Subject: Laser cladding robot for our die repair workshops

We repair worn dies for forges and moulders, and we build our own equipment. We now need a laser cladding cell: a six-axis robot arm with a powder cladding head, and a tilt-and-turn table that holds the die under it. We want 40 cells a year.

The arm's tool flange must follow ISO 9409-1-50-4-M6 and carry 16 kg, with the load's centre up to 100 mm ahead of the flange and 100 mm off its axis. The wrist centre must reach 1,300 mm from the arm's upright axis, also with the head plumb over a die on the table. The arm must swing through 280° to serve a bench behind it, move its three main axes at 120°/s, and repeat within 0.1 mm.

The table must carry 100 kg. Our largest die is 300 mm across and 180 mm high. It must tilt 90° both ways and turn without end. Its top may stand no more than 750 mm above the floor, since dies are slid on from a trolley.

The laser gives 4 kW through a fibre that must never bend tighter than 200 mm radius. Water, powder and shielding gas go to the head as well. Fine metal powder and spatter get everywhere. The operator must set focus and powder aim by hand, and change whatever spatter dirties without taking the head off.

The supply is 400 V three-phase from our own control cabinet, which plugs in at the arm and at the table. We move equipment with a small workshop crane: no lift over 300 kg, and 650 kg for the whole cell.

The maker is a jobbing machine shop. It has no permanent moulds or press tools, and two fitters build each cell.

## Design

## What the load and the die ask for

The load's centre lies 125 + 100 mm ahead of the wrist centre and 100 mm aside, so its lever is 246 mm. It asks 16 × 9.81 × 0.246 = 39 N m of axes 4 and 5, and 16 N m of axis 6.

The shoulder's worst case at the required reach has the link level and the wrist 1,020 mm out from axis 2. With estimated masses for link, elbow, forearm and wrist:

9.81 × (20 × 0.3 + 45 × 0.615 + 12 × 0.81 + 12 × 1.02 + 16 × 1.266) = 745 N m.

Conduit, hose and rod add about 15 N m.

The die's centre lies 90 mm above the fixture disc, whose top is 156 mm above the tilt axis: 100 × 9.81 × 0.246 = 241 N m.

## Keeping weight and bends away from the wrist

| Choice | Taken | Rejected, and why |
|---|---|---|
| Wrist motors | Three behind the elbow, with concentric shafts through the forearm | In the wrist: 5.4 kg moved from elbow to wrist adds 21 N m at axis 2, more than its margin, and puts six leads among the powder |
| Process lines | Outside, in a 100 mm conduit over the arm | Through the wrist: a right-angle bend of 200 mm radius needs 200 mm on each side of its corner; the flange is 125 mm from the wrist centre |
| Arm's height | 470 mm pedestal, shoulder at 850 mm | On the floor, shoulder at 380 mm: over the tallest die the reach falls from about 1,380 to 1,030 mm |
| Table's support | One-sided beam | A bearing on each side: the second post would stand on the arm's side of the table |

The link is 615 mm long, wrist centre to elbow is 580 mm, and the shoulder stands 280 mm ahead of axis 1. Full reach is 1,475 mm.

## Torque, axis by axis

| Axis | Needed, N m | Rated / peak, N m | Motor and reduction |
|---|---|---|---|
| 1 | 960, to reach 120°/s in 0.3 s with about 137 kg m² | 770 / 1,500 | 2.5 kW, 121:1 |
| 2 | about 760 | 770 / 1,960 | 2.5 kW, 121:1 |
| 3 | about 230 | 412 / 800 | 1.4 kW, 121:1 |
| 4 | about 41, with the swing body's own weight | 63 / 120 | 0.6 kW, 80:1 |
| 5 | about 41, with the swing body's own weight | 44 / 96 | 0.6 kW, 80:1 |
| 6 | 16 | 25 / 56 | 0.6 kW, 50:1 |
| Tilt | 241 | 412 / 500 | 1.4 kW, 121:1 |
| Turn | 98, if the die sits 100 mm off centre | 200 / 250 | 1.4 kW, 121:1 |

At 3,000 rpm the 121:1 reduction gives 149°/s. Five cycloidal reducers carry the heavy joints on their own bearings, so base, link and cradle simply bolt to their outputs.

Axis 3 and the table use a belt, which lets the motor stand beside the reducer. At axis 3's peak the belt pulls 800 / (121 × 0.8) / 0.0239 = 346 N of the 420 N allowed.

## Bolting an aluminium link to steel

Eight M12 screws on a 104 mm circle hold the link to axis 2. At 45 kN each and a friction of 0.15 they hold 8 × 45 × 0.15 × 0.052 = 2.8 kN m, above the 1.96 kN m peak. Bare heads would press the casting with about 400 MPa; 24 mm hardened washers bring that down to 146 MPa. That needs the casting heat-treated to T6, which yields at about 165 MPa; its drawing must say so.

Steel blocks on the reducer cases meet ribs inside the link's hubs 1.5° beyond the ranges of axes 2 and 3. Axis 1 and the tilt have an M16 lug between pads.

## A wrist driven from the elbow

Two tubes and an 8 mm shaft run inside each other. Mitre gears and belts come before the reducers of axes 5 and 6, so their play is divided by 80 and 50. Axis 4's reducer sits at the forearm's tip.

The aluminium arm grows more than the steel tubes: 600 × 11 × 10⁻⁶ × 30 K = 0.2 mm. The tubes' rear bearings therefore float, with 1 mm of end room. A bush at mid-length steadies the inner shaft, which runs at 4,200 rpm.

## The head: three settings by hand

A 75 mm collimating lens and a 290 mm focusing lens put the focus about 12 mm below the nozzle. A ring slides the focusing lens by ±5 mm. Four cone-point screws shift the nozzle by ±1.5 mm to aim the powder. The cover glass lies in a drawer held by one screw. The nozzle is copper with a water jacket, because it faces the melt pool.

## Leads that turn, lines that glide

The motor leads double back in a 48 mm bend in a trough round axis 1. The bend rolls half as far as the column turns, which allows ±165° without twisting. Moving motor leads commonly ask a radius of 7.5 diameters, 68 mm for axis 3's 9 mm lead and 75 mm for the 10 mm ones of axes 1 and 2, so leads rated for this bend have to be found, or the bend widened. A hose then takes those of axes 3 to 6 across shoulder and elbow. No motor lead passes the wrist.

The conduit is clamped at the head and glides through a flared collar on the elbow, so that the wrist can draw on a free loop behind. Sockets on the base and on the table's stand take the cabinet's plugs.

## Pieces for 40 cells without hard tooling

| Pieces | Material | Process, and what it asks |
|---|---|---|
| Base, column, beam, cradle | Cast iron | Sand casting; 1.2° draft, 3 mm to machine |
| Link, elbow housing, forearm | Aluminium A356 | Cored sand casting; light where weight loads axis 2 |
| Pedestal, stand | Mild steel S235 | Sawn and cut, welded; seats ground afterwards |
| Reducer and head plates, cases, fork, swing body, nose | Aluminium 6061-T6 | Milled from plate or block |
| Optics housings | Aluminium 6061-T6 | Turned or milled; spigots centre the stack |
| Drive flanges, hubs, bearing plugs | Steel C45 | Turned; pilots centre, screws clamp |
| Stop blocks | Alloy steel 42CrMo4 | Milled |
| Nozzle | Copper | Turned; tip brazed on to close the water jacket |
| Hoods, wrist and motor covers, conduit socket, clamps and collar | PA12 | Nylon powder printing; within the printer's size |
| Link cover, lids | Aluminium 5052-H32 | Laser-cut flat |

Motors, reducers, bearings, belts, mitre gears, lenses, plugs and conduit are bought.

## Order for two fitters

Drives, elbow, wrist shafts and head are built as bench units. The pedestal and positioner are anchored first. Then come base with column, shoulder drive, link, elbow, forearm, wrist and head. The stop blocks go on before the link covers them.

The cycloidal reducers have grease ports, and plugged holes let a gauge reach the belts in the cases. Renewing axis 3's belt means taking the elbow off the link.

## Check against the brief

| Target | Verdict |
|---|---|
| 40 a year, no hard tooling | No hard tooling: met, by the processes above; the shop's and fitters' hours for 40 cells have to be worked out |
| 16 kg, ISO flange | Flange met: four M6 on 50 mm, 31.5 mm pilot; the load is to be tested: on estimated masses, axis 2 needs about 760 of its 770 N m at 1,300 mm reach and axis 5 about 41 of 44, so the parts must be weighed first, and the wrist bearings' moment rating is to be confirmed |
| 1,300 mm reach | Met by the arm: 1,475 mm, and about 1,380 mm over the tallest die; whether the conduit pays out that far is to be tested |
| 280° swing | Met by the joint: 330°; the conduit's free loop to the laser is to be tested, and motor leads that stand the trough's bend have to be found |
| 120°/s | Met: 140°/s or more |
| 0.1 mm repeatability | To be tested |
| 100 kg on the table | Met for drive torque; the reducer bearings' moment rating is to be confirmed |
| Tilt 90° both ways | ±105° with a bare table; missed toward the stand with the largest die |
| Endless turning | Met, except with a full-width square die tilted toward the stand; no lead crosses the joint |
| Table top below 750 mm | Met: 639 mm, or 659 mm with the fixture disc on |
| Fibre bend of 200 mm | To be tested in motion; estimated at 244 mm between collar and head in the working position, but only about 204 mm if the fibre lies against the conduit's inner wall; a guide must keep it central |
| Water, powder and gas to the head | Lines fitted; whether the water carries off the nozzle's heat has to be worked out |
| Powder and spatter | To be tested; seals, felt ring and covers are fitted |
| Settings and cleaning at the machine | Met: ring, centring screws and drawer; the nozzle unscrews from below |
| 400 V, plugs at arm and table | Met: power sockets for at least 500 V and 16 A; the largest drive draws 6 A continuously and 18 A in short peaks |
| Lifts of 300 kg, 650 kg in all | Met as estimates: 250 kg at most, 570 kg in all |

I accept these weak spots, except the table leads and the stops, which the model that follows still has unchanged, and which must change before any cell is released for building:

- **Table leads.** Their loop passes 243 mm from the tilt axis. On the fixture disc, a full-width round die more than about 40 mm high, or a square one above about 25 mm, meets it when tilted toward the stand. The operator turns the die half round and tilts the other way. That doesn't meet the brief, and a die that catches the loop could tear its 400 V leads: where the loop crosses the die's path, it must lie more than √(336² + 212²) = 397 mm from the tilt axis, clear of a square die's corners, and be tried through the full tilt. Its length and a holder that keeps it out there have to be worked out first, since its end on the cradle swings through 210°. Those corners would also strike the beam's face, 178 mm from the die's centre, so the controller must keep such a die's sides in line with the beam while it is tilted toward the stand.
- **Full stretch.** At 1,475 mm, 16 kg asks about 820 N m of axis 2, over its continuous rating. Long holds there are left to the brake.
- **Head on axis 6.** If the head took all of the 12 kg allowed for head and conduit, with its centre 220 mm below the axis, swinging it level would need 26 N m against 25 rated. The first head must be weighed; above 11.5 kg it must be lightened or kept from level.
- **Wrist range.** While the conduit is fitted, the controller limits the wrist to what the loop pays out.
- **Stops.** They cushion a slow run. At axis 2 the drive's peak puts 1,960 / 0.089 = 22 kN on a block whose two M8 screws hold under 10 kN by friction, so the blocks need dowels. From full speed the controller and brakes must stop the arm, and renewing a pad at axis 2 or 3 means opening the joint. If the controller fails, that could crush someone, so the stops of axes 1 to 3 must catch the loaded arm at full speed unaided. They miss that: at 150°/s axis 1 carries ½ × 137 × 2.62² = 470 J. If its 15 mm pad gives by half, the M16 lug takes 470 / 0.0075 = 63 kN on average, against 1,500 / 0.178 = 8.4 kN at the drive's peak. Buffers with a longer stroke, and lugs, blocks and ribs to suit, have to be worked out for all three axes; axis 1 can spare 25° at each end for them.
- **Link.** It stands to one side of the forearm and has a cable window, so its twist under load needs measuring.

design.py (build123d, millimetres) builds the pieces and their assembly, and ends with product, the parts list, where each made piece names the folder of its shop programs. Its other words: bodies: what moves as one, the first standing still; joins: how the copies of a body hold; joints: a tree, each at 0 in the pose drawn; stops: copies that meet at the end of a range; couples: gears, screws, belts and cables; cables: drawn only; order: each copy with the way it comes from, and how far; show: about six seconds of the product at work; stands: false if it is held, hung or bolted down; mounted: what a wall, door or bench holds; yearly: how many are made in a year; spec: the ratings, loads, sizes and flows of such a product; turn: leaves its place by turning; drives: what moves each axis; tools: tool points with their payload. Part 1 of 6:

FILE: design.py
"""Six-axis laser cladding robot on its pedestal, with powder head, conduit and tilt-and-turn positioner."""
import math
from collections import namedtuple
from functools import cache

from build123d import *


# ---- Axes and pose
PEDESTAL_H, BASE_H, TURN_GAP = 470, 180, 2
A2_OUT, A2_UP, LINK_L, FOREARM_L, FLANGE_L = 280, 198, 615, 580, 125
BASE_AZIMUTH, A1_POSE, A2_LEAN, FOREARM_DIP = -45, 5, 6.5, 25
A2_RANGE, A3_RANGE = (-55, 95), (-205, 65)
TABLE_CENTRE = (608, -660, 503)  # where the positioner's two axes cross
DRAFT, STOCK = 1.2, 3  # sand castings: degrees, and what is left to machine

# ---- Screws, keys and bearings
PITCH = {3: 0.5, 4: 0.7, 5: 0.8, 6: 1, 8: 1.25, 10: 1.5, 12: 1.75, 16: 2}
TAP_DRILL = {3: 2.5, 4: 3.3, 5: 4.2, 6: 5, 8: 6.8, 10: 8.5, 12: 10.2, 16: 14}
CLEAR = {3: 3.4, 4: 4.5, 5: 5.5, 6: 6.6, 8: 9, 10: 11, 12: 13.5, 16: 17.5}
SINK = {3: 6.5, 4: 8, 5: 9.5, 6: 11, 8: 14, 10: 17.5, 12: 20}
HEAD_D = {3: 5.5, 4: 7, 5: 8.5, 6: 10, 8: 13, 10: 16, 12: 18, 16: 24}
SOCKET = {3: 2.5, 4: 3, 5: 4, 6: 5, 8: 6, 10: 8, 12: 10, 16: 14}
KEYS = {2: (1.2, 1.0), 3: (1.8, 1.4), 5: (3, 2.3), 6: (3.5, 2.8), 8: (4, 3.3)}  # DIN 6885, width: depth in the shaft and in the hub
BEARINGS = {6800: (10, 19, 5), 6803: (17, 26, 5), 6805: (25, 37, 7), 6901: (12, 24, 6), 6902: (15, 28, 7), 6903: (17, 30, 7)}  # sealed, clearance C3
WASHERS = {4: (4.3, 9, 0.8), 6: (6.4, 12, 1.6), 10: (10.5, 20, 2), 12: (13, 24, 2.5)}  # ISO 7089, hardened to 300 HV
THICK_WASHER = (6.4, 17, 3)  # DIN 7349: it bridges the wide holes in which a belt's motor slides
LEAD_IN, SUNK_HEAD = 0.5, 2.24  # ISO 10642: the head is so many diameters across
SHEET_BREAK, EDGE_BREAK, ROUGH_BREAK = 0.3, 0.5, 1  # chamfers where a hand meets a cut edge: of sheet, of plate, and plasma-cut or cast
TIGHT, SNUG, SLIP, PILOT_PLAY = 0.02, 0.01, 0.05, 0.15  # on the diameter: a press fit, a bearing's shaft, a keyed hub, a large pilot
BONDED = 0.02  # a bearing's outer ring slips into its seat and is held by retaining compound
END_ROOM = 1  # the rear bearings of the two long tubes float instead: the aluminium arm grows more than the steel in it
DOWEL_D, DOWEL_L = 10, 24  # they clock each cycloidal reducer's output, and locate the base and the beam
SMALL_PIN_L = 16  # of the pins in the tool flange and under the gear case
PIN_PRESS = 0.01  # a diamond pin's shank is m6; it stands on the floor of its hole, with 1 or 2 of room over its head
DIAMONDS = {10: (9.95, 2, 8), 6: (5.98, 1.2, 4.8), 5: (4.98, 1, 4)}  # head, land and waist of the pins that only clock a piece, which a pilot or a round dowel centres
MOUNT_DIAMOND = (9.9, 1.5, 8)  # of the pins under the base and the beam, which stand far from their round dowels
GAUGE_D, GAUGE_DEPTH = 3.5, 6  # each axis has a pair of gauge holes, which take the mastering gauge at one angle only
GREASE_PLUG, GREASE_PITCH, SIGHT_D = 8, 1, 11  # DIN 906 plugs, and the holes where a gauge reaches a belt

# ---- Servos and cycloidal reducers
Servo = namedtuple("Servo", "square length flange pilot pcd hole shaft reach key plug")
MAIN_SERVO = Servo(130, 210, 12, 110, 145, 9, 24, 50, 8, 23)
MID_SERVO = Servo(108, 190, 10, 95, 115, 9, 19, 32, 6, 23)
WRIST_SERVO = Servo(60, 155, 8, 50, 70, 5.5, 14, 30, 5, 12)
PLUG_NUT, PLUG_GAP, PLUG_THREAD, PLUG_L = 3, 2, 8, {23: 54, 12: 32}  # motor plugs: the nut over its thread, the room round it, and lengths
Cyclo = namedtuple("Cyclo", "od flange body pcd screw out_d out_z out_pcd out_screw out_n")
MAIN_CYCLO = Cyclo(189, 28, 160, 174, 8, 140, 69, 104, 12, 8)
MID_CYCLO = Cyclo(159, 24, 130, 145, 6, 118, 60, 86, 10, 6)
CYCLO_SPIGOT, CYCLO_RATIO, CASE_SCREWS = 5, 121, 8
CYCLO_RING, CYCLO_RING_ROOM = (95, 3), 2.4  # the O-ring that keeps the grease from the flange's holes, squeezed by a fifth
GREASE_R, GREASE_Z, GREASE_ANGLES = 43, -11.5, (90, 270)  # two ports lead inside that ring: one fills, the other vents and drains
MAIN_FLANGE_D, MAIN_FLANGE_T, MAIN_SPIGOT_D, MAIN_SPIGOT_T, MAIN_MOUNT_PCD = 246, 20, 190, 5, 220
TILT_FLANGE_D, TILT_FLANGE_T, TILT_MOUNT_PCD = 190, 22, 176
MAIN_SEAL, TILT_SEAL, BELT_SEAL = (35, 52, 7), (30, 47, 7), (15, 26, 7)

# ---- Belt drive of the elbow and of the table
BELT_CENTRES, BELT_SKEW, PLATE_R, PLATE_TAIL_R = 127.5, 36, 100, 70
GEAR_PLATE_T, BELT_CASE_T, BELT_ROOM, BELT_ROOM_R, BELT_WINDOW_D, BELT_SLIDE, BELT_SIGHT_X = 20, 34, 25, 29, 56, 2, 72
PLATE_PCD, PLATE_SCREW_ANGLES, PLATE_DOWEL_ANGLES = 178, (45, 99, 153, -153, -99, -45), (72, -126)
TAIL_SCREWS = [(BELT_CENTRES + 8, 50), (BELT_CENTRES + 8, -50), (BELT_CENTRES + 45, 0)]
# Each pulley has one flange, below its teeth (0) or above them (1), so that an endless belt goes on from the open side.
Pulley = namedtuple("Pulley", "pitch teeth belt bore key hub length start flange screw tap")
MAIN_PULLEY, MOTOR_PULLEY = Pulley(5, 30, 15, 15, 5, 19, 25, 3, 1, 4, 11.5), Pulley(5, 30, 15, 19, 6, 30, 21, 2, 0, 4, 10.5)
A4_TUBE_PULLEY, A4_PULLEY = Pulley(3, 40, 9, 25, 3, 28.5, 13, 0, 1, 3, 5.5), Pulley(3, 40, 9, 14, 5, 24, 28.5, 17.5, 0, 3, 9)
TUBE_PULLEY, A5_PULLEY = Pulley(3, 40, 9, 17, 3, 21, 14, 2, 1, 3, 7.5), Pulley(3, 40, 9, 14, 5, 24, 14.5, 3.5, 0, 3, 9)
WRIST_PULLEY = Pulley(3, 30, 9, 10, 3, 12.7, 15, 3.5, 0, 3, 9)

# ---- Pedestal and base
FLOOR_D, FLANGE_BORE, FLANGE_T, ANCHOR_PCD, ANCHORS = 510, 340, 19.05, 460, 12
TUBE_D, TUBE_WALL, TOP_FLANGE_T, PEDESTAL_EARTH_Z = 400, 10, 18.6, 230  # the top flange is ground flat after welding
BASE_DOWELS, FELT = [(0, -198), (0, 198)], (388, 406, 2.5)  # the felt ring closes the gap under the column
FOOT_R, FOOT_T, LUG_PCD, LUG_R, LUG_ANGLES = 210, 30, 444, 19, (45, 135, 225, 315)
BASE_R, BASE_WALL, PILLAR_R, PILLAR_WEB = 207, 12, 108, 22
PORT_X, PORT_Z, PORT_W, PORT_H, PORT_DEPTH, PORT_PAD_H = -212, 96, 140, 100, 52, 163  # window for the plugs
PLATE_W, PLATE_H, PLATE_T, GASKET_T, GASKET_ROOM, SOCKET_D = 170, 128, 3.04, 1.5, 1.2, 32
PLATE_SCREWS = [(x, y) for x in (-77, 77) for y in (-56, 56)]
POWER_AT, SIGNAL_AT, EARTH_AT = (-24, -27), (51, -27), (0, 6)
POWER_CUT_OUT, POWER_FLANGE = (86, 35), (113, 43, 5)  # heavy-duty bulkhead housing, size 16 B
POWER_SCREWS = [(x, y) for x in (-51.5, 51.5) for y in (-16, 16)]
BOARD_W, BOARD_H, BOARD_T, BOARD_Y, BOARD_LIFT = 120, 50, 1.6, 21, 10
BOARD_HOLES = [(x, y) for x in (-55, 55) for y in (-20, 20)]
STOP_R, STOP_RIB, STOP_Z, STOP_PAD = 178, 19, 171.5, (20, 16, 15)  # A1's lug meets a pad on each side of a cast rib, just beyond its range
TROUGH_R, TROUGH_FLOOR, GRIP_AZIMUTH, GRIP, GRIP_Z, GRIP_SCREWS = 150, 14, 115, (60, 20, 56), 39, [(-23, 0), (23, 0)]  # the harness's clamp
LOOP_AZIMUTH, LOOP_BEND = 25, 48  # the harness doubles back here; the bend rolls half as far as A1 turns, and never reaches the clamp

# ---- Column
DECK_R, DECK_H, BOSS_R, BOSS_H, A1_SEAT = 205, 44, 142, 85, 63
DRUM_R, DRUM_NEAR, DRUM_FAR, DRUM_WALL, CAP_T = 124, -104, 112, 10, 14
NECK_W, CAP_PCD, CAP_SPIGOT_D = 100, 220, 196
RISER_X, RISER_SLOT, RISER_SEAL = -148, (18, -26, 36), (43, 58)  # where the harness comes up
DRUM_PORT = (135, 45, 122)
HOOD_H, HOOD_WALL, HOOD_SCREWS = 62, 3, [(-95, 93), (-95, -93), (80, 106), (80, -106)]
HOSE_D, HOSE_OUT, HOLDER_R, HOLDER_Z, HOLDER_T = 38, (-156, -45, 107), 148, 29, 12
MARK_AZIMUTH, MARK_Z, MARK_GAUGE = 11, 20, (0, -9)

# ---- Link
LINK_FACE, LINK_PART, LINK_BACK, LINK_WALL = -266, -160, -134, 9
LINK_ROWS = [(60, 49, 96), (200, 48, 80), (380, 47, 69), (580, 46, 62)]  # along the link: half widths of its outer face and of its shoulder
HUB_R, HUB_RIM, HUB_POCKET_R, HUB_WEB = 123, -126, 100, -217
HEAD_R, HEAD_RIM, HEAD_POCKET_R, HEAD_WEB, HEAD_WELL_R = 98, -122, 84, -198, 55
HUB_SLANT, HEAD_SLANT, HEAD_CREASE = 11, 17.5, 522
CHANNEL_W, CHANNEL_FROM, CHANNEL_TO = 52, 142, 538
COVER_W, COVER_FROM, COVER_TO, COVER_T = 80, 122, 498, 2.28
COVER_SCREWS = [(x, z) for x in (-33, 33) for z in (130, 310, 490)]
NAME_W, NAME_FROM, NAME_TO, LID_T = 52, 218, 454, 1.52
NAME_SCREWS = [(x, z) for x in (-20, 20) for z in (NAME_FROM + 6, NAME_TO - 6)]
HUB_LID_D, HUB_LID_PCD, HEAD_LID_D, HEAD_LID_PCD = 152, 138, 146, 130
# Stops of A2 and A3: a block on each reducer's case has a pad at each end, which meets a cast rib in the link's hub just beyond the range
HubStop = namedtuple("HubStop", "cyclo r height half screw_l")  # half: the angle from the block's middle to a pad's face
A2_STOP, A3_STOP = HubStop(MAIN_CYCLO, 96.5, 33, 40, 65), HubStop(MID_CYCLO, 80.5, 28, 36, 55)
HUB_PAD, HUB_OVERRUN, STOP_SINK_DEPTH, STOP_PLAY = (15, 24, 8), 1.5, 8, 0.5  # the play lies between the block and the reducer's body
A2_STOP_REBATE = 166  # its counterbores open into this rebate, and so leave no feather edge
HUB_RIB_ANGLE, HUB_RIB_GAP, HUB_RIB_FILLET = 18, 3, 3  # the gap lets a rib pass the reducer's body and the heads of its screws

# ---- Elbow, forearm and wrist drive
A3_Y = -120  # seat of the A3 reducer
ELBOW_SIDE = A3_Y + GEAR_PLATE_T + BELT_CASE_T
ELBOW_REAR, ELBOW_FRONT, REAR_WALL, COLLAR_R, COLLAR_FROM, BARREL_R = -102, 126, 16, 99, 102, 86
NOTCH_X, NOTCH_Z, PAD_Z = -17, -44, 102
FOREARM_PCD, FOREARM_SPIGOT_D, FOREARM_FLANGE_T, FOREARM_CLOCK = 178, 150, 14, -18
FOREARM_ROWS = [(14, 81), (140, 72.5), (314, 65)]  # from its flange: radius
FOREARM_WALL, FOREARM_ROOT, FOREARM_END, NOSE_PILOT_D, NOSE_PILOT_L, LUG_CIRCLE, LUG_L = 6.5, 82, 314, 118, 26, 146, 24
MOTOR_CENTRES, GEAR_CASE_T, GEAR_ROOM, SPACER_T, SPACER_SPIGOT, SPACER_SHOULDER = 63, 42, 33, 43, 13, 3
COUPLING_ENDS, COUPLING_SCREWS, WRIST_BELT_SLIDE = (-175, -142), (-166, -149.5), 1.5
BELLOWS_FROM, BELLOWS_PITCH, BELLOWS_FOLDS = -162, 3, 3  # between the coupling's hubs
GEAR_CASE_OUTLINE = [(-46, -44, 8), (108, -44, 8), (108, 40, 8), (42, 104, 8), (-46, 104, 8)]
GEAR_CASE_SCREWS, GEAR_CASE_DOWELS = [(-40.5, -30), (-40.5, 90), (99, -37.5), (58, 58)], [(-40.5, 30), (46, 74)]
MOTOR_PULLEY_X = -132.5
Tube = namedtuple("Tube", "d seat bore")
OUTER_TUBE, MIDDLE_TUBE, INNER_SHAFT, THRUST_T = Tube(27, 25, 20), Tube(18, 17, 10), 8, 1
NEEDLE_BEARING_BORE = 8  # shaft diameter, inside the needles
NEEDLE_BEARING_OD = 12  # outside diameter, once pressed in
NEEDLE_BEARING_L = 8  # width
NEEDLE_BEARING_NEEDLE = 1.5  # needle diameter
NEEDLE_BEARING_N = 15  # needles
NEEDLE_BEARING_WALL = 0.5  # cup wall
MOTOR_COVER_FROM, MOTOR_COVER_TO, MOTOR_COVER_WALL, MOTOR_COVER_SCREW_X = -64, -350, 3, -124
MOTOR_COVER_FLOOR = -92
ROD_AT, ROD_L, ROD_SIDE, ROD_FOOT = (20, 35), 242, 20, (70, 44, 6.35)
ROD_SOCKET, ROD_BOLT = 22, 15  # from the rod's top, to the saddle's mouth and to the bolt

# ---- Wrist, from its centre but for its root
Wave = namedtuple("Wave", "od flange pcd screw body depth out_d out_z out_pcd out_n bore end_d end_pcd pilot")
A4_WAVE = Wave(115, 9, 102, 4, 90, 27.5, 84, 21, 72, 16, 29, 42, 35.5, 45)
A6_WAVE = Wave(95, 8, 84, 3, 74, 25.5, 62, 19, 46, 8, 21, 34, 27.5, 31)
A5_OD, A5_PCD, A5_BODY, A5_OUT_D, A5_OUT_PCD, A5_OUT_Y = 110, 101, 90, 76, 60, 24
A4_RATIO, A5_RATIO, A6_RATIO, WAVE_END = 80, 80, 50, 6
A4_SEAT, NOSE_FRONT, NOSE_SEAL, WEAR_SLEEVE = -158, -124, (80, 100, 10), (79.4, 80, 13)
FORK_ROOT, CROSS_X, CHEEK_IN, CHEEK_OUT, CHEEK_R, CHEEK_H, BOX_H = -123, -90, 33, 48, 59, 33, 25
FORK_SCREW_ANGLES = [s * (90 + a) for s in (1, -1) for a in (-33.75, -11.25, 11.25, 33.75)]
PLUG_D, PLUG_FLANGE_D, PLUG_PCD, PLUG_NOSE, PULLEY_Y = 44, 60, 52, 25, 52
Bevel = namedtuple("Bevel", "module face front back bore key")
TUBE_BEVEL, CROSS_BEVEL, SMALL_BEVEL, BEVEL_TEETH = Bevel(2, 8, 16, 25, 17, 3), Bevel(2, 8, 16, 25, 10, 3), Bevel(1, 4.5, 6.5, 15, 8, 2), 20
IDLER_SCREW, IDLER_THROW, IDLER_D, IDLER_FOOT, IDLER_H = (31.5, 12.1), 1.5, 16, 7.5, 18.5  # from a cross shaft; its eccentric takes up 1.5 of belt
WRIST_COVER_Y, WRIST_COVER_SCREWS = 71, [(x, side * z) for x, z in ((-64, 28), (-117, 26)) for side in (-1, 1)]
SWING_SIDE, SWING_R, SWING_NECK, A6_FROM, A6_SEAT, TOOL_FLANGE_T = -32, 41, 26, 62, 92, 14
ISO_D, ISO_PCD, ISO_PILOT = 63, 50, 31.5  # ISO 9409-1-50-4-M6

# ---- Laser head, from the middle of the tool flange
HEAD_PLATE_W, HEAD_PLATE_TOP, HEAD_PLATE_BOTTOM, HEAD_PLATE_T = 155, 42, -312, 12
BLOCK, TIE, SPIGOT_D, SPIGOT_H, LENS_D, LENS_T, BEAM_D = 84, 35, 60, 4, 50, 6, 44
COLLIMATOR_TOP, BARREL_TOP, FOCUS_TOP, GLASS_TOP, MOUNT_TOP, HOLDER_TOP, CONE_TOP, NOZZLE_TOP, TIP_TOP, TIP_END = -74, -124, -181, -224, -276, -296, -396, -404, -457, -481
BLOCK_SCREWS = [(x, z) for x in (-24, 24) for z in (-88, -286)]
FOCUS_BARREL_D, FOCUS_RING_D, FOCUS_RING_Z, FOCUS_RING_H, FOCUS_PIN_Z, FOCUS_TRAVEL = 76, 83, -199, 18, -202, 5
FOCUS_PIN_D, FOCUS_PIN_L = 3, 14  # at the middle of the lens's cell, which keeps the slot shut over its whole travel
FOCUS_SLOT = (2 * FOCUS_TRAVEL + 0.4, FOCUS_PIN_D + 0.2)  # for the pin: between its centres, and its width
CELL_BOTTOM, CELL_L, CELL_THREAD, CELL_RING_T, CELL_RING_NOSE = -215, 26, 52, 4, 2  # the focusing lens's cell
DRAWER_W, DRAWER_T, DRAWER_LIP, DRAWER_SCREW_Z = 56, 10, (4, -285), -280.5
DOVETAIL_D, DOVETAIL_NECK, DOVETAIL_H, CENTRING, CENTRING_Z = 44, 34, 12, 1.5, -290  # four screws centre the nozzle on the beam
SPLITTER_Z, DUMP_THREAD, DUMP_HOLE, FIBRE_END, PORT_FLAT, GAS_AZIMUTH = -152, 24, 30, 27.5, 0.5, -150
NOZZLE_ANGLE, NOZZLE_RING, NOZZLE_GAP, NOZZLE_D, PORT_LEVEL = 17, 7, 1, 76, -423
CONE_BORES = [(20, -446), (14, -462), (8, -474), (4.5, TIP_END)]  # the beam's way: diameter and floor
POWDER_PORTS, WATER_PORTS = (45, 135, 225, 315), (0, 180)
SPARE_HOLES = [(-68, -92), (68, -62)]
SPLITTER_AT, LEAD_HOLE = (52, -52), (54, -120)  # powder splitter and the sensor leads' way
CONDUIT_D, CONDUIT_WALL, CONDUIT_Y, RIB_PITCH, SOCKET_H, SOCKET_SCREW_X = 100, 1.5, -40, 28, 104, 22
RIB_SHAPE, CLAMP_Z, CLAMP_GROOVE, GLIDE_PLAY = ((0, 6), (0.14, 1.5), (0.5, 0), (0.86, 1.5)), 94, 117, 0.3  # a rib: share of its pitch, and depth
LUG_SCREWS, LUG_T = [(x, z) for x in (-42, 42) for z in (16, 32)], 11  # the socket's lugs behind the plate
CLAMP_H, CLAMP_SCREW_X, COLLAR_AF, COLLAR_L, COLLAR_TILT, COLLAR_LIFT = 36, 64, 128, 66, 18, 61

# ---- Positioner
RING_R, RING_T, BEAM_T, BEAM_BACK, TILT_SEAT, BEAM_END, BEAM_FOOT = 105, 107, 97, -178, 55, 512, -299
BEAM_BOLTS = [(x, z) for x in (222, 468) for z in (20, 128)]
BEAM_DOWELS, BEAM_CLIP = [(256, 128), (434, 60)], (306, -100)
CLIP_D, CLIP_W, CLIP_T, CLIP_REACH, CLIP_LIFT = 16, 12, 1.6, 15, 10.3  # two clips hold the table motor's leads
STAND_X, STAND_Y, STAND_TOP, STAND_BLANK_T, STAND_TUBE = 953, -890, (344, 210, 37.7), 38.1, (320, 200, 12.5)  # the top is ground flat after welding
STAND_VENTS = [(x, -20) for x in (-60, 60)]  # they let the air out while the stand is welded; under the beam
BED, BED_CENTRE, BED_SCREWS = (660, 640, 25.4), (858, -763), [(x, y) for x in (-305, 305) for y in (-275, 275)]
TABLE_SEAT, SHELF_T, CRADLE_FACE, CRADLE_SIDE, TILT_CLOCK = -7, 22, -176, -120, -11
HUB_D, HUB_H, FACEPLATE_D, FACEPLATE_T, FIXTURE_D, FIXTURE_T, FIXTURE_PCD = 112, 60, 335, 23, 248, 20, 210
TILT_RANGE, TILT_OVERRUN, TILT_LUG_R, TILT_LUG_ANGLE = 105, 2, 86, -54  # a lug on the cradle meets a pad just beyond each end of the range
TILT_REBATE, TILT_REBATE_CORNER, TILT_PAD_R = (68, 101), 5, 83  # the lug runs in this rebate in the beam's back, whose ends carry the pads
TABLE_GAUGE_R, TABLE_STUD, CRADLE_TOP, CRADLE_CLIP = 160, (152, 231), 72, (-58, 56)
WORK_L, WORK_W, WORK_LOW, WORK_HIGH = 74, 30, 25, 42
WORK_SCREWS, BED_ANCHORS = [(-18, 0), (18, 0)], [(x, y) for x in (-305, 305) for y in (-215, -60)]

UP, DOWN = (Align.CENTER, Align.CENTER, Align.MIN), (Align.CENTER, Align.CENTER, Align.MAX)
CUT, KEEP = Mode.SUBTRACT, Mode.INTERSECT


# ================================================================ Places and features
def tan(angle):
    return math.tan(math.radians(angle))


def polar(r, angle):
    return r * math.cos(math.radians(angle)), r * math.sin(math.radians(angle))


def at(x, y, z, axis="+z", turn=0):
    """A place whose own z points along the axis."""
    z_dir = Vector(*[(axis[1] == a) * (1 if axis[0] == "+" else -1) for a in "xyz"])
    return Plane((x, y, z), (0, 1, 0) if axis[1] == "x" else (1, 0, 0), z_dir).location * Rot(0, 0, turn)


def spots(points, z=0, axis="+z"):
    return [at(x, y, z, axis) for x, y in points]


def around(pcd, angles, z=0, axis="+z"):
    return spots([polar(pcd / 2, a) for a in angles], z, axis)


def ring(pcd, count, z=0, axis="+z", start=None):
    """A bolt circle; it begins half a step from x unless told otherwise."""
    return around(pcd, [(180 / count if start is None else start) + k * 360 / count for k in range(count)], z, axis)


def corner_wire(points, cut):
    """A closed outline; a third number rounds that corner, or chamfers it if cut."""
    corners = []
    for before, here, after in zip(points[-1:] + points[:-1], points, points[1:] + points[:1]):
        p, size = Vector(here[:2]), here[2] if len(here) > 2 else 0
        a, b = (Vector(before[:2]) - p).normalized(), (Vector(after[:2]) - p).normalized()
        half = math.radians(a.get_angle(b)) / 2
        back = size if cut or not size else size / math.tan(half)
        middle = p + (a + b).normalized() * (size / math.sin(half) - size) if size and not cut else None
        corners.append((p + a * back, middle, p + b * back))
    edges = []
    for (start, middle, end), (following, _, _) in zip(corners, corners[1:] + corners[:1]):
        if (end - start).length > 1e-6:
            edges.append(Edge.make_line(start, end) if middle is None else Edge.make_three_point_arc(start, middle, end))
        if (following - end).length > 1e-6:
            edges.append(Edge.make_line(end, following))
    return Wire(edges)


def shape(points, plane=Plane.XY, cut=False):
    """A sketch with rounded corners, facing the way its plane does."""
    face = Face(corner_wire(list(points), cut))
    return (face if face.normal_at().Z > 0 else -face).moved(plane.location if isinstance(plane, Plane) else plane)


def oblong(x0, x1, y0, y1, r=0):
    return [(x0, y0, r), (x1, y0, r), (x1, y1, r), (x0, y1, r)]


def mirrored(points):
    """An outline from its half at +y."""
    return list(points) + [(p[0], -p[1], *p[2:]) for p in reversed(points) if p[1]]


def turned(points, place=Location(), mode=Mode.ADD, cut=True):
    """Revolves (radius, z, chamfer) about the place's z; with cut=False the third number is a radius."""
    revolve(shape(points, place * Plane.XZ.location, cut), Axis(place), mode=mode)


def barrel(d, z0, z1, place=Location(), mode=Mode.ADD):
    with Locations(place * Pos(0, 0, min(z0, z1))):
        Cylinder(d / 2, abs(z1 - z0), align=UP, mode=mode)


def slab(x0, x1, y0, y1, z0, z1, place=Location(), mode=Mode.ADD):
    with Locations(place * Pos(x0, y0, z0)):
        Box(x1 - x0, y1 - y0, z1 - z0, align=Align.MIN, mode=mode)


def seat(d, depth, place):
    """A bore with a lead-in, sunk into the face at the place."""
    turned([(0, 0), (d / 2 + LEAD_IN, 0), (d / 2, -LEAD_IN), (d / 2, -depth), (0, -depth)], place, CUT)


def break_rims(size, *levels):
    """Chamfers the outline of a plate's faces at these levels."""
    flats = faces().filter_by(Plane.XY)
    rims = [flats.filter_by_position(Axis.Z, z - 0.01, z + 0.01).sort_by(SortBy.AREA)[-1].outer_wire() for z in levels]
    chamfer([edge for rim in rims for edge in rim.edges()], size)


def housing(number):
    """Diameter and depth of the seat for a bearing's outer ring."""
    return BEARINGS[number][1] + BONDED, BEARINGS[number][2]


def drilled(places, d, depth):
    with Locations(*places):
        Cylinder(d / 2, depth, align=DOWN, mode=CUT)


def tapped(places, d, depth, blind=True):
    drilled(places, d, depth)
    if blind:
        drilled(places, TAP_DRILL[d], depth + 2.5 * PITCH[d])


def counterbored(places, screw, depth, sink):
    drilled(places, CLEAR[screw], depth)
    drilled(places, SINK[screw], sink)


def countersunk(places, screw, depth):
    r, head = CLEAR[screw] / 2, SUNK_HEAD * screw / 2
    for place in places:
        turned([(0, 1), (head + 1, 1), (r, r - head), (r, -depth), (0, -depth)], place, CUT)


def gauge_hole(place):
    drilled([place * Pos(0, 0, 0.5)], GAUGE_D, GAUGE_DEPTH + 0.5)


def dowel_holes(places, depth=DOWEL_L / 2 + 1):
    drilled(places, DOWEL_D, depth)


def grease_port(place, depth):
    """A tapped hole for a plug, whose core goes on to the grease room."""
    drilled([place], GREASE_PLUG, min(GREASE_PLUG + 3, depth))
    drilled([place], GREASE_PLUG - GREASE_PITCH, depth)


def keyseat(d, width, z, length, under=0):
    """The slot for a key in a shaft, toward +x."""
    half = (width - under) / 2
    extrude(shape(oblong(-half, half, z - length / 2, z + length / 2, half), Plane.YZ.offset(d / 2 - KEYS[width][0])), width, mode=CUT)


def keyway(d, width, z0, z1):
    slab(0, d / 2 + KEYS[width][1], -width / 2, width / 2, z0, z1, mode=CUT)


def on_hub(r, z):
    """Where a set screw goes in, a quarter turn from the key."""
    return Rot(0, 0, 90) * at(r, 0, z, "+x")


def drafted(points, near, far, plane=Plane.XZ, draft=DRAFT, mode=Mode.ADD):
    """A cast block that narrows both ways from the parting: near is along the plane's normal, far against it."""
    for length, way in ((near, 1), (far, -1)):
        if length:
            face = shape(points, plane)
            extrude(face if way > 0 else -face, length, taper=draft, mode=mode)


# ================================================================ Frames of the links
BASE = Pos(0, 0, PEDESTAL_H) * Rot(0, 0, BASE_AZIMUTH)
COLUMN = BASE * Pos(0, 0, BASE_H + TURN_GAP) * Rot(0, 0, A1_POSE)
SHOULDER = COLUMN * Pos(A2_OUT, 0, A2_UP)
LINK = SHOULDER * Rot(0, -A2_LEAN, 0)
ELBOW = LINK * Pos(0, 0, LINK_L) * Rot(0, A2_LEAN + FOREARM_DIP, 0)
CENTRE = ELBOW * Pos(FOREARM_L, 0, 0)
HEAD = Pos(CENTRE.position + Vector(0, -FLANGE_L, 0))  # the head hangs plumb and faces -y
POINTING = (CENTRE.inverse() * HEAD).position / FLANGE_L
A4_POSE, A5_POSE = math.degrees(math.atan2(-POINTING.Y, POINTING.Z)), -math.degrees(math.acos(POINTING.X))
FORK = CENTRE * Rot(A4_POSE, 0, 0)
SWING = FORK * Rot(0, A5_POSE, 0)
TABLE = Pos(TABLE_CENTRE)
BEAM = TABLE * at(0, BEAM_BACK, 0, "-y")

# Places in the pieces' own frames
A1_PLACE, A2_PLACE = at(0, 0, A1_SEAT, "-z"), at(A2_OUT, DRUM_NEAR - MAIN_FLANGE_T, A2_UP, "-y")
A3_CLOCK = 270 - BELT_SKEW
A3_PLACE, TURN_PLACE = at(0, A3_Y, 0, "-y", A3_CLOCK), at(0, 0, TABLE_SEAT, "+z", 90 - BELT_SKEW)
TILT_PLACE = at(0, 0, TILT_SEAT, "-z", -TILT_CLOCK)
PORT_PLACE = Plane((PORT_X, 0, PORT_Z), (0, -1, 0), (-1, 0, 0)).location
CAP_PLACE, MARK_PLACE = at(A2_OUT, DRUM_FAR, A2_UP, "+y"), Rot(0, 0, MARK_AZIMUTH) * at(DECK_R, 0, MARK_Z, "+x")
HUB_OUTPUT = at(0, DRUM_NEAR - MAIN_FLANGE_T - MAIN_CYCLO.out_z, 0, "-y")
HEAD_OUTPUT = at(0, A3_Y - MID_CYCLO.out_z, LINK_L, "-y")
HUB_FACE = Pos(0, LINK_FACE, COVER_FROM - 4) * Rot(HUB_SLANT, 0, 0) * at(0, 0, 0, "-y")
HEAD_FACE = Pos(0, LINK_FACE, HEAD_CREASE) * Rot(-HEAD_SLANT, 0, 0) * at(0, 0, (LINK_L - HEAD_CREASE) / polar(1, HEAD_SLANT)[0], "-y")
LINK_OUTSIDE = at(0, LINK_FACE, 0, "-y")
GEAR_PLACE, FOREARM_PLACE = at(ELBOW_REAR, 0, 0, "+x"), at(ELBOW_FRONT, 0, 0, "+x", FOREARM_CLOCK)
WRIST_MOTOR_SPOTS = [(MOTOR_CENTRES, 0), (0, MOTOR_CENTRES), (0, 0)]  # A4, A5, A6
COVER_TAPS = [at(MOTOR_COVER_SCREW_X, y, 104) for y in (-20, 20)] + [at(MOTOR_COVER_SCREW_X, 108, z, "+y") for z in (-15, 15)]
ROD_SCREWS, HOLDER_ANGLES = [(-25, 0), (25, 0)], (172, 188)
CRADLE_OUTPUT, CRADLE_BOX, BOX_PLACE, BOX_SCREWS = at(0, CRADLE_FACE, 0, "-y"), (84, 88, 34), at(CRADLE_SIDE, -20, 2, "-x"), [(-30, 30), (30, -30)]
STAND_BOX, STAND_BOX_PLACE, STAND_BOX_SCREWS = (150, 38, 48), at(-STAND_TOP[0] / 2, -25, STAND_TOP[2] / 2, "-x"), [(-55, 0), (55, 0)]
TABLE_POWER, TABLE_POWER_PLACES = (20, 5), [at(x, STAND_BOX[1] / 2, 26, "+y") for x in (15, 55)]  # the positioner's supply: thread and stub
TABLE_SIGNAL, TABLE_SIGNAL_PLACE = (16, 5), at(STAND_BOX[0] / 2, 0, 26, "+x")
GRIP_PLACE, PEDESTAL_EARTH = Rot(0, 0, GRIP_AZIMUTH) * Pos(TROUGH_R, 0, TROUGH_FLOOR), at(TUBE_D / 2, 0, PEDESTAL_EARTH_Z - FLANGE_T, "+x")
A5_SCREW_ANGLES = range(45, 360, 45)
# The harness: each lead's axis, plug (power 1, resolver -1), diameter and lane
LEADS = [(1, 1, 10, (5.5, 20)), (1, -1, 6, (4, 29)), (2, 1, 10, (-5.5, 20)), (2, -1, 6, (-4, 29)),
         *[(axis, side, 6 if side < 0 else 9 if axis == 3 else 7, polar(11, 90 * (axis - 3) + 45 - 22.5 * side)) for axis in (3, 4, 5, 6) for side in (1, -1)]]


def output_dowel(c):
    """On a reducer's output face, between two of its screws."""
    return at(c.out_pcd / 2, 0, 0)


def grease_ports(r):
    return [Rot(0, 0, a) * at(r, 0, GREASE_Z, "+x") for a in GREASE_ANGLES]


# ================================================================ Pedestal and base
def foot_outline():
    """A circle drawn out into four bolt lugs."""
    lean = math.degrees(math.acos((FOOT_R - LUG_R) / (LUG_PCD / 2)))
    edges = []
    for lug in LUG_ANGLES:
        centre = Vector(polar(LUG_PCD / 2, lug))
        tips = [centre + Vector(polar(LUG_R, lug + a)) for a in (-lean, 0, lean)]
        rim = [Vector(polar(FOOT_R, lug + a)) for a in (-lean, lean, 45, 90 - lean)]
        edges += [Edge.make_line(rim[0], tips[0]), Edge.make_three_point_arc(*tips), Edge.make_line(tips[2], rim[1]), Edge.make_three_point_arc(*rim[1:])]
    return Face(Wire(edges))


@cache
def make_floor_flange():
    with BuildPart() as flange:
        with BuildSketch():
            Circle(FLOOR_D / 2)
            Circle(FLANGE_BORE / 2, mode=CUT)
        extrude(amount=FLANGE_T)
        break_rims(EDGE_BREAK, FLANGE_T)
        drilled(ring(ANCHOR_PCD, ANCHORS, FLANGE_T, start=22), CLEAR[16], FLANGE_T)
    return flange.part


@cache
def make_pedestal_tube():
    with BuildPart() as tube:
        with BuildSketch():
            Circle(TUBE_D / 2)
            Circle(TUBE_D / 2 - TUBE_WALL, mode=CUT)
        extrude(amount=PEDESTAL_H - FLANGE_T - TOP_FLANGE_T)
        tapped([PEDESTAL_EARTH], 8, TUBE_WALL + 1, blind=False)
    return tube.part


@cache
def make_top_flange():
    with BuildPart() as flange:
        extrude(foot_outline(), TOP_FLANGE_T)
        break_rims(EDGE_BREAK, 0, TOP_FLANGE_T)
        barrel(FLANGE_BORE, 0, TOP_FLANGE_T, mode=CUT)
        drilled(ring(LUG_PCD, 4, TOP_FLANGE_T), CLEAR[16], TOP_FLANGE_T)
        dowel_holes(spots(BASE_DOWELS, TOP_FLANGE_T))
    return flange.part


PILLAR_FLOOR = BASE_H - 4 - PILLAR_WEB
A1_DOWEL = at(0, 0, BASE_H - 4, "+z", A1_POSE) * output_dowel(MAIN_CYCLO)
STOP_PLACES = [Pos(0.5 - STOP_R, side * (STOP_RIB - (STOP_Z - TROUGH_FLOOR) * tan(DRAFT)), STOP_Z) * Rot(side * DRAFT, 0, 0) * at(0, 0, 0, axis) for side, axis in ((1, "+y"), (-1, "-y"))]


@cache
def pillar_room():
    with BuildPart() as room:
        turned([(0, -45), (PILLAR_R - 15, -45), (PILLAR_R - 12, -STOCK), (PILLAR_R - 20, PILLAR_FLOOR - 2, 6), (0, PILLAR_FLOOR - 2)], cut=False)
    return room.part


@cache
def base_skin():
    """An outer wall and a pillar, with the harness's trough between them."""
    lean, top = BASE_H * tan(DRAFT), BASE_H + STOCK
    with BuildPart() as base:
        turned([(0, -STOCK), (BASE_R + 0.6, -STOCK), (BASE_R - lean + 0.5, top), (BASE_R - BASE_WALL - 2, top),
                (BASE_R - BASE_WALL - 6, TROUGH_FLOOR, 8), (PILLAR_R + 1, TROUGH_FLOOR, 8), (PILLAR_R - 7, top, 5), (0, top)], cut=False)
        with BuildPart(mode=Mode.PRIVATE) as foot:
            extrude(foot_outline().moved(Pos(0, 0, -STOCK)), FOOT_T + STOCK, taper=DRAFT)
            barrel(2 * BASE_R - 16, -STOCK, FOOT_T, mode=CUT)
        add(foot.part)
        drafted(oblong(PORT_X - STOCK - 2.5, -168, -92, 92, 10), PORT_PAD_H + STOCK, 0, Plane.XY.offset(-STOCK))  # pad for the plugs
        drafted(oblong(-203, -163, -30, 30, 4), top + STOCK, 0, Plane.XY.offset(-STOCK))  # the stop's rib
        with BuildPart(mode=Mode.PRIVATE) as recess:
            for y0, y1 in ((-74, -STOP_RIB), (STOP_RIB, 74)):
                extrude(shape(oblong(-196, -150, y0, y1, 8), Plane.XY.offset(TROUGH_FLOOR)), 170, taper=-DRAFT)
            turned([(0, 0), (BASE_R - BASE_WALL - 7, 0), (BASE_R - BASE_WALL - 2, 200), (0, 200)], mode=KEEP)
        add(recess.part, mode=CUT)
    return base.part


@cache
def make_base():
    with BuildPart() as base:
        add(base_skin())
        add(pillar_room(), mode=CUT)
        slab(-260, 260, -260, 260, 0, BASE_H, mode=KEEP)
        seat(MAIN_CYCLO.out_d, 4, at(0, 0, BASE_H))
        counterbored(ring(MAIN_CYCLO.out_pcd, MAIN_CYCLO.out_n, PILLAR_FLOOR - 2, "-z", start=22.5 + A1_POSE), 12, PILLAR_WEB + 2, 2)
        drilled(ring(LUG_PCD, 4, FOOT_T), 25, 2)
        drilled(ring(LUG_PCD, 4, FOOT_T), CLEAR[16], FOOT_T)
        slab(-260, PORT_X, -110, 110, 0, BASE_H, mode=CUT)
        extrude(shape([(PORT_X - 1, -1), (PORT_X + ROUGH_BREAK + 1, -1), (PORT_X - 1, ROUGH_BREAK + 1)], Plane.XZ), 110, both=True, mode=CUT)
        extrude(shape(oblong(-PORT_W / 2, PORT_W / 2, -PORT_H / 2, PORT_H / 2, 10), PORT_PLACE), -PORT_DEPTH, mode=CUT)
        tapped([PORT_PLACE * p for p in spots(PLATE_SCREWS)], 5, 10)
        tapped([GRIP_PLACE * p for p in spots(GRIP_SCREWS)], 6, TROUGH_FLOOR, blind=False)
        dowel_holes([A1_DOWEL, *spots(BASE_DOWELS, 0, "-z")])
        gauge_hole(Rot(0, 0, MARK_AZIMUTH) * at(DECK_R - 1, 0, BASE_H - 8, "+x"))  # A1
    return base.part


@cache
def make_connector_plate():
    with BuildPart() as plate:
        with BuildSketch():
            RectangleRounded(PLATE_W, PLATE_H, 6)
        extrude(amount=PLATE_T)
        drilled(spots(PLATE_SCREWS, PLATE_T), CLEAR[5], PLATE_T)
        with BuildSketch(), Locations(POWER_AT):
            RectangleRounded(*POWER_CUT_OUT, 2)
        extrude(amount=PLATE_T, mode=CUT)
        tapped([Pos(*POWER_AT) * p for p in spots(POWER_SCREWS, PLATE_T)], 4, PLATE_T, blind=False)
        drilled(spots([SIGNAL_AT], PLATE_T), SOCKET_D + 0.5, PLATE_T)
        drilled(spots([EARTH_AT], PLATE_T), CLEAR[6], PLATE_T)
        drilled(spots([(x, y + BOARD_Y) for x, y in BOARD_HOLES], PLATE_T), CLEAR[3], PLATE_T)
    return plate.part


@cache
def make_port_gasket():
    with BuildPart() as gasket:
        with BuildSketch():
            RectangleRounded(PLATE_W, PLATE_H, 6)
            RectangleRounded(PORT_W + 2, PORT_H + 2, 10, mode=CUT)
        extrude(amount=GASKET_T)
        drilled(spots(PLATE_SCREWS, GASKET_T), CLEAR[5], GASKET_T)
    return gasket.part


@cache
def make_feedback_board():
    with BuildPart() as board:
        with BuildSketch():
            Rectangle(BOARD_W, BOARD_H)
        extrude(amount=BOARD_T)
        drilled(spots(BOARD_HOLES, BOARD_T), 3.2, BOARD_T)
    return board.part


# ================================================================ Column
DRUM_AXIS = at(A2_OUT, 0, A2_UP, "+y")


@cache
def column_skin():
    """Turntable, neck and drum as they leave the mould, which parts on y = 0."""
    near, far = DRUM_NEAR - STOCK, DRUM_FAR + STOCK
    with BuildPart() as column:
        turned([(0, -STOCK - 6), (DECK_R, -STOCK), (DECK_R, DECK_H - 2, 9), (BOSS_R + 14, DECK_H + 5, 10), (BOSS_R, BOSS_H + STOCK, 4), (0, BOSS_H + STOCK + 5)], cut=False)
        drafted(oblong(-186, -110, 30, BOSS_H + STOCK + 1, 6), 48, 48)
        drafted([(135, 28), (176, 28), (300, 78), (290, A2_UP), (163, A2_UP + 8), (135, 150, 30)], NECK_W - 4, NECK_W - 4)
        turned([(0, near), (DRUM_R + near * tan(1), near), (DRUM_R, 0), (DRUM_R - far * tan(1), far), (0, far)], DRUM_AXIS)
    return column.part


@cache
def column_room():
    """What the core leaves hollow, run out into its prints."""
    bore, inner = MAIN_SPIGOT_D / 2 - STOCK, DRUM_R - DRUM_WALL - 2
    with BuildPart() as room:
        turned([(0, -40), (DECK_R - 13, -40), (DECK_R - 13, 26, 6), (98, 35, 6), (98, A1_SEAT + STOCK), (MAIN_FLANGE_D / 2 - STOCK, A1_SEAT + STOCK),
                (MAIN_FLANGE_D / 2 - STOCK, 125), (0, 125)], cut=False)
        extrude(shape(oblong(STOP_R - 20, DECK_R, -20, 20, 16), Plane.XY.offset(-STOCK)), 45, mode=CUT)
        extrude(shape(oblong(RISER_X - RISER_SLOT[0], RISER_X + RISER_SLOT[0], *RISER_SLOT[1:], 12)), 125)  # the harness's slot
        turned([(0, -150), (bore, -150), (bore, DRUM_NEAR + 26, 4), (inner, DRUM_NEAR + 34, 8), (inner, DRUM_FAR - 24, 8), (bore + 3, DRUM_FAR - 18, 4), (bore + 3, 160), (0, 160)], DRUM_AXIS, cut=False)
        extrude(shape([(147, 58, 8), (205, 54, 8), (265, 82), (250, 170), (175, 185), (147, 146, 18)], Plane.XZ), 70, both=True)
    return room.part


@cache
def make_column():
    with BuildPart() as column:
        add(column_skin())
        add(column_room(), mode=CUT)
        slab(-250, 250, -250, 250, -20, 0, mode=CUT)
        slab(-200, 133, -160, 160, BOSS_H, 120, mode=CUT)
        seat(MAIN_FLANGE_D, BOSS_H - A1_SEAT, at(0, 0, BOSS_H))
        tapped(ring(MAIN_MOUNT_PCD, 8, A1_SEAT), 10, 18)
        tapped(spots(HOOD_SCREWS, BOSS_H), 5, 10)
        tapped([at(STOP_R, 0, 0, "-z")], 16, 33)  # for the A1 stop lug
        drilled([A1_PLACE * p for p in grease_ports(BOSS_R + 12)], 12, BOSS_R + 13 - MAIN_FLANGE_D / 2)  # the grease gun reaches A1's ports here
        barrel(2 * DRUM_R + 6, DRUM_NEAR - 10, DRUM_NEAR, DRUM_AXIS, CUT)
        barrel(2 * DRUM_R + 6, DRUM_FAR, DRUM_FAR + 10, DRUM_AXIS, CUT)
        seat(MAIN_SPIGOT_D, 7, A2_PLACE * Pos(0, 0, -MAIN_FLANGE_T))
        tapped([A2_PLACE * p for p in ring(MAIN_MOUNT_PCD, 8, -MAIN_FLANGE_T)], 10, 18)
        seat(CAP_SPIGOT_D, 6, CAP_PLACE)
        tapped([CAP_PLACE * p for p in ring(CAP_PCD, 4)], 6, 12)
        drilled([at(*DRUM_PORT, "-x") * Pos(0, 0, 3)], 25, 18)
        tapped([MARK_PLACE], 4, 14, blind=False)
        gauge_hole(MARK_PLACE * Pos(*MARK_GAUGE))  # A1
        gauge_hole(at(A2_OUT + DRUM_R - 1.5, DRUM_NEAR + 8, A2_UP, "+x"))  # A2
    return column.part


@cache
def make_drum_cap():
    r = DRUM_R - DRUM_FAR * tan(1)
    with BuildPart() as cap:
        turned([(0, CAP_T - 4), (CAP_SPIGOT_D / 2 - 5, CAP_T - 4), (CAP_SPIGOT_D / 2 - 5, -4), (CAP_SPIGOT_D / 2 - 0.05, -4, 0.5), (CAP_SPIGOT_D / 2 - 0.05, 0), (round(r), 0), (round(r), CAP_T), (0, CAP_T)])
        fillet(cap.faces().sort_by(Axis.Z)[-1].edges(), 5)
        counterbored(ring(CAP_PCD, 4, CAP_T), 6, CAP_T, 6)
    return cap.part


@cache
def hood_shell():
    """Covers the A1 motor's foot and leads the harness into the hose."""
    def body(inset, z0):
        i, nose = inset, 42
        low = mirrored([(112 - i, 116 - i, 6), (-40, 116 - i, 80), (-108 + i, 101 - i, 12), (-134 + i, 46 - i, 3), (-184 + i, 46 - i, 8)])
        high = mirrored([(112 - i, 116 - i, 6), (-40, 116 - i, 80), (-213 + i, 84 - i, 70 - i)])
        with BuildPart(mode=Mode.PRIVATE) as part:
            extrude(shape(high, Plane.XY.offset(nose + i)), 50)
            slab(-300, 300, -200, 200, 0, 100, Pos(-213, 0, HOOD_H - i) * Rot(0, -3, 0), CUT)
            fillet(part.faces().sort_by(Axis.Z)[-1].edges(), 5.5 - i)
            extrude(shape(low, Plane.XY.offset(z0)), nose + i + 1 - z0)
        return part.part

    half, port = MAIN_SERVO.square / 2 + 2, DRUM_PORT
    with BuildPart() as hood:
        add(body(0, 0))
        add(body(HOOD_WALL, -1), mode=CUT)
        with Locations(*spots(HOOD_SCREWS)):
            Cylinder(8, HOOD_H, align=UP)
        with Locations(*spots(HOOD_SCREWS, 8)):
            Cylinder(5, 100, align=UP, mode=CUT)
        drilled(spots(HOOD_SCREWS, 8), CLEAR[5], 8)
        extrude(shape(oblong(-half, half, -half, half, 4), Plane.XY.offset(30)), 80, mode=CUT)
        extrude(shape(oblong(0, half + 30, -32, 32, 4), Plane.XY.offset(30)), 80, mode=CUT)
        slab(100, 115, -60, 60, 0, 11, mode=CUT)
        barrel(28, 0, 12, at(104, port[1], port[2] - BOSS_H, "+x"), CUT)
        barrel(HOSE_D - 0.6, -10, 10, at(HOSE_OUT[0], HOSE_OUT[1], HOSE_OUT[2] - BOSS_H, "-y"), CUT)  # snaps into a groove of the hose
    return hood.part


def hood_half(side):  # in two halves that close round the motor
    with BuildPart() as half:
        add(hood_shell())
        slab(-250, 150, *sorted((0.15 * side, 150 * side)), -1, 120, mode=KEEP)
    return half.part


@cache
def make_near_hood():
    return hood_half(-1)


@cache
def make_far_hood():
    return hood_half(1)


@cache
def make_zero_mark():
    with BuildPart() as mark:
        extrude(shape(oblong(-13, 13, -13, 13, 2), Plane.XY.offset(-1)), 5)
        barrel(2 * DECK_R, -20, 20, at(0, 0, -DECK_R, "+y"), CUT)
        drilled([at(0, 0, 4)], CLEAR[4], 6)
        drilled(spots([MARK_GAUGE], 4), GAUGE_D + 1, 6)  # over A1's gauge hole in the column
    return mark.part


# ================================================================ Flanges and plates of the drives but for their rims
def motor_taps(servo, z, x=0, turn=0):
    return [Pos(x, 0, 0) * p for p in ring(servo.pcd, 4, z, "-z", start=45 + turn)]


def grease_ways(r):
    """From the rim to the reducer's recess."""
    for place in grease_ports(r):
        grease_port(place, r - GREASE_R + 3)
    drilled(around(2 * GREASE_R, GREASE_ANGLES, -CYCLO_SPIGOT), 5.5, -GREASE_Z - CYCLO_SPIGOT)

def flange_profile(cyclo, servo, seal, rim):
    """Reducer recess, seal seat and motor pilot, closed by the outer rim, which ends on the motor's face."""
    face, seal_z = rim[-1][1], -CYCLO_SPIGOT - seal[2]
    return [(servo.pilot / 2, face, LEAD_IN), (servo.pilot / 2, face + 4), (seal[1] / 2 - 4, face + 4), (seal[1] / 2 - 4, seal_z), (seal[1] / 2, seal_z),
            (seal[1] / 2, -CYCLO_SPIGOT, LEAD_IN), (cyclo.body / 2, -CYCLO_SPIGOT), (cyclo.body / 2, 0, LEAD_IN), *rim]


@cache
def make_main_flange():
    r, spigot, face = (MAIN_FLANGE_D - PILOT_PLAY) / 2, (MAIN_SPIGOT_D - PILOT_PLAY) / 2, -MAIN_FLANGE_T - MAIN_SPIGOT_T
    with BuildPart() as flange:
        turned(flange_profile(MAIN_CYCLO, MAIN_SERVO, MAIN_SEAL, [(r, 0, 1), (r, -MAIN_FLANGE_T, 1), (spigot, -MAIN_FLANGE_T), (spigot, face, LEAD_IN)]))
        counterbored(ring(MAIN_MOUNT_PCD, 8), 10, MAIN_FLANGE_T, 10)
        tapped(ring(MAIN_CYCLO.pcd, CASE_SCREWS), 8, 15)
        tapped(motor_taps(MAIN_SERVO, face), 8, -face - CYCLO_SPIGOT, blind=False)
        grease_ways(r)
    return flange.part


@cache
def make_tilt_flange():
    r = (TILT_FLANGE_D - PILOT_PLAY) / 2
    with BuildPart() as flange:
        turned(flange_profile(MID_CYCLO, MID_SERVO, TILT_SEAL, [(r, 0, 1), (r, -TILT_FLANGE_T, 1)]))
        drilled(ring(TILT_MOUNT_PCD, 8), CLEAR[6], TILT_FLANGE_T)
        tapped(ring(MID_CYCLO.pcd, CASE_SCREWS), 6, 13)
        tapped(motor_taps(MID_SERVO, -TILT_FLANGE_T), 8, TILT_FLANGE_T - CYCLO_SPIGOT, blind=False)
        grease_ways(r)
    return flange.part


def spans(wheels):
    """The straights of a belt that runs anticlockwise round wheels (x, y, radius); a negative radius presses on its back."""
    found = []
    for (x0, y0, r0), (x1, y1, r1) in zip(wheels, wheels[1:] + wheels[:1]):
        out = math.degrees(math.atan2(y1 - y0, x1 - x0) - math.acos((r0 - r1) / math.hypot(x1 - x0, y1 - y0)))
        found.append((Vector(x0, y0) + Vector(polar(r0, out)), Vector(x1, y1) + Vector(polar(r1, out))))
    return found


def wrapped(wheels, z):
    straights = spans(wheels)
    edges = [edge for (a, b), (c, _) in zip(straights, straights[1:] + straights[:1]) for edge in (Edge.make_line(a, b), Edge.make_tangent_arc(b, b - a, c))]
    return Face(Wire(edges)).moved(Pos(0, 0, z))


def belt_outline(r0, r1, centres, z):
    return wrapped([(0, 0, r0), (centres, 0, r1)], z)


BELT_FLOOR, INPUT_SHOULDER = -GEAR_PLATE_T - BELT_ROOM, -GEAR_PLATE_T - BELT_ROOM - 0.5
BELT_LEAN = math.degrees(math.acos((PLATE_R - PLATE_TAIL_R) / BELT_CENTRES))
BELT_SIGHT = Rot(0, 0, BELT_LEAN) * at(PLATE_R, -BELT_SIGHT_X, BELT_FLOOR + MAIN_PULLEY.tap, "+x")


@cache
def make_reducer_plate():
    outer, width = housing(6902)
    with BuildPart() as plate:
        extrude(belt_outline(PLATE_R, PLATE_TAIL_R, BELT_CENTRES, -GEAR_PLATE_T), GEAR_PLATE_T)
        break_rims(EDGE_BREAK, 0)
        seat(MID_CYCLO.body, CYCLO_SPIGOT, at(0, 0, 0))
        seat(BELT_SEAL[1], GEAR_PLATE_T, at(0, 0, -CYCLO_SPIGOT))
        seat(outer, width, at(0, 0, -GEAR_PLATE_T, "-z"))
        tapped(ring(MID_CYCLO.pcd, CASE_SCREWS), 6, 13)
        counterbored(around(PLATE_PCD, PLATE_SCREW_ANGLES), 8, GEAR_PLATE_T, 9)
        counterbored(spots(TAIL_SCREWS), 6, GEAR_PLATE_T, 7)
        drilled(around(PLATE_PCD, PLATE_DOWEL_ANGLES), 6, GEAR_PLATE_T)
        grease_ways(PLATE_R)
        gauge_hole(Rot(0, 0, 180 + BELT_SKEW) * at(PLATE_R, 0, -GEAR_PLATE_T / 2, "+x"))  # A3
    return plate.part
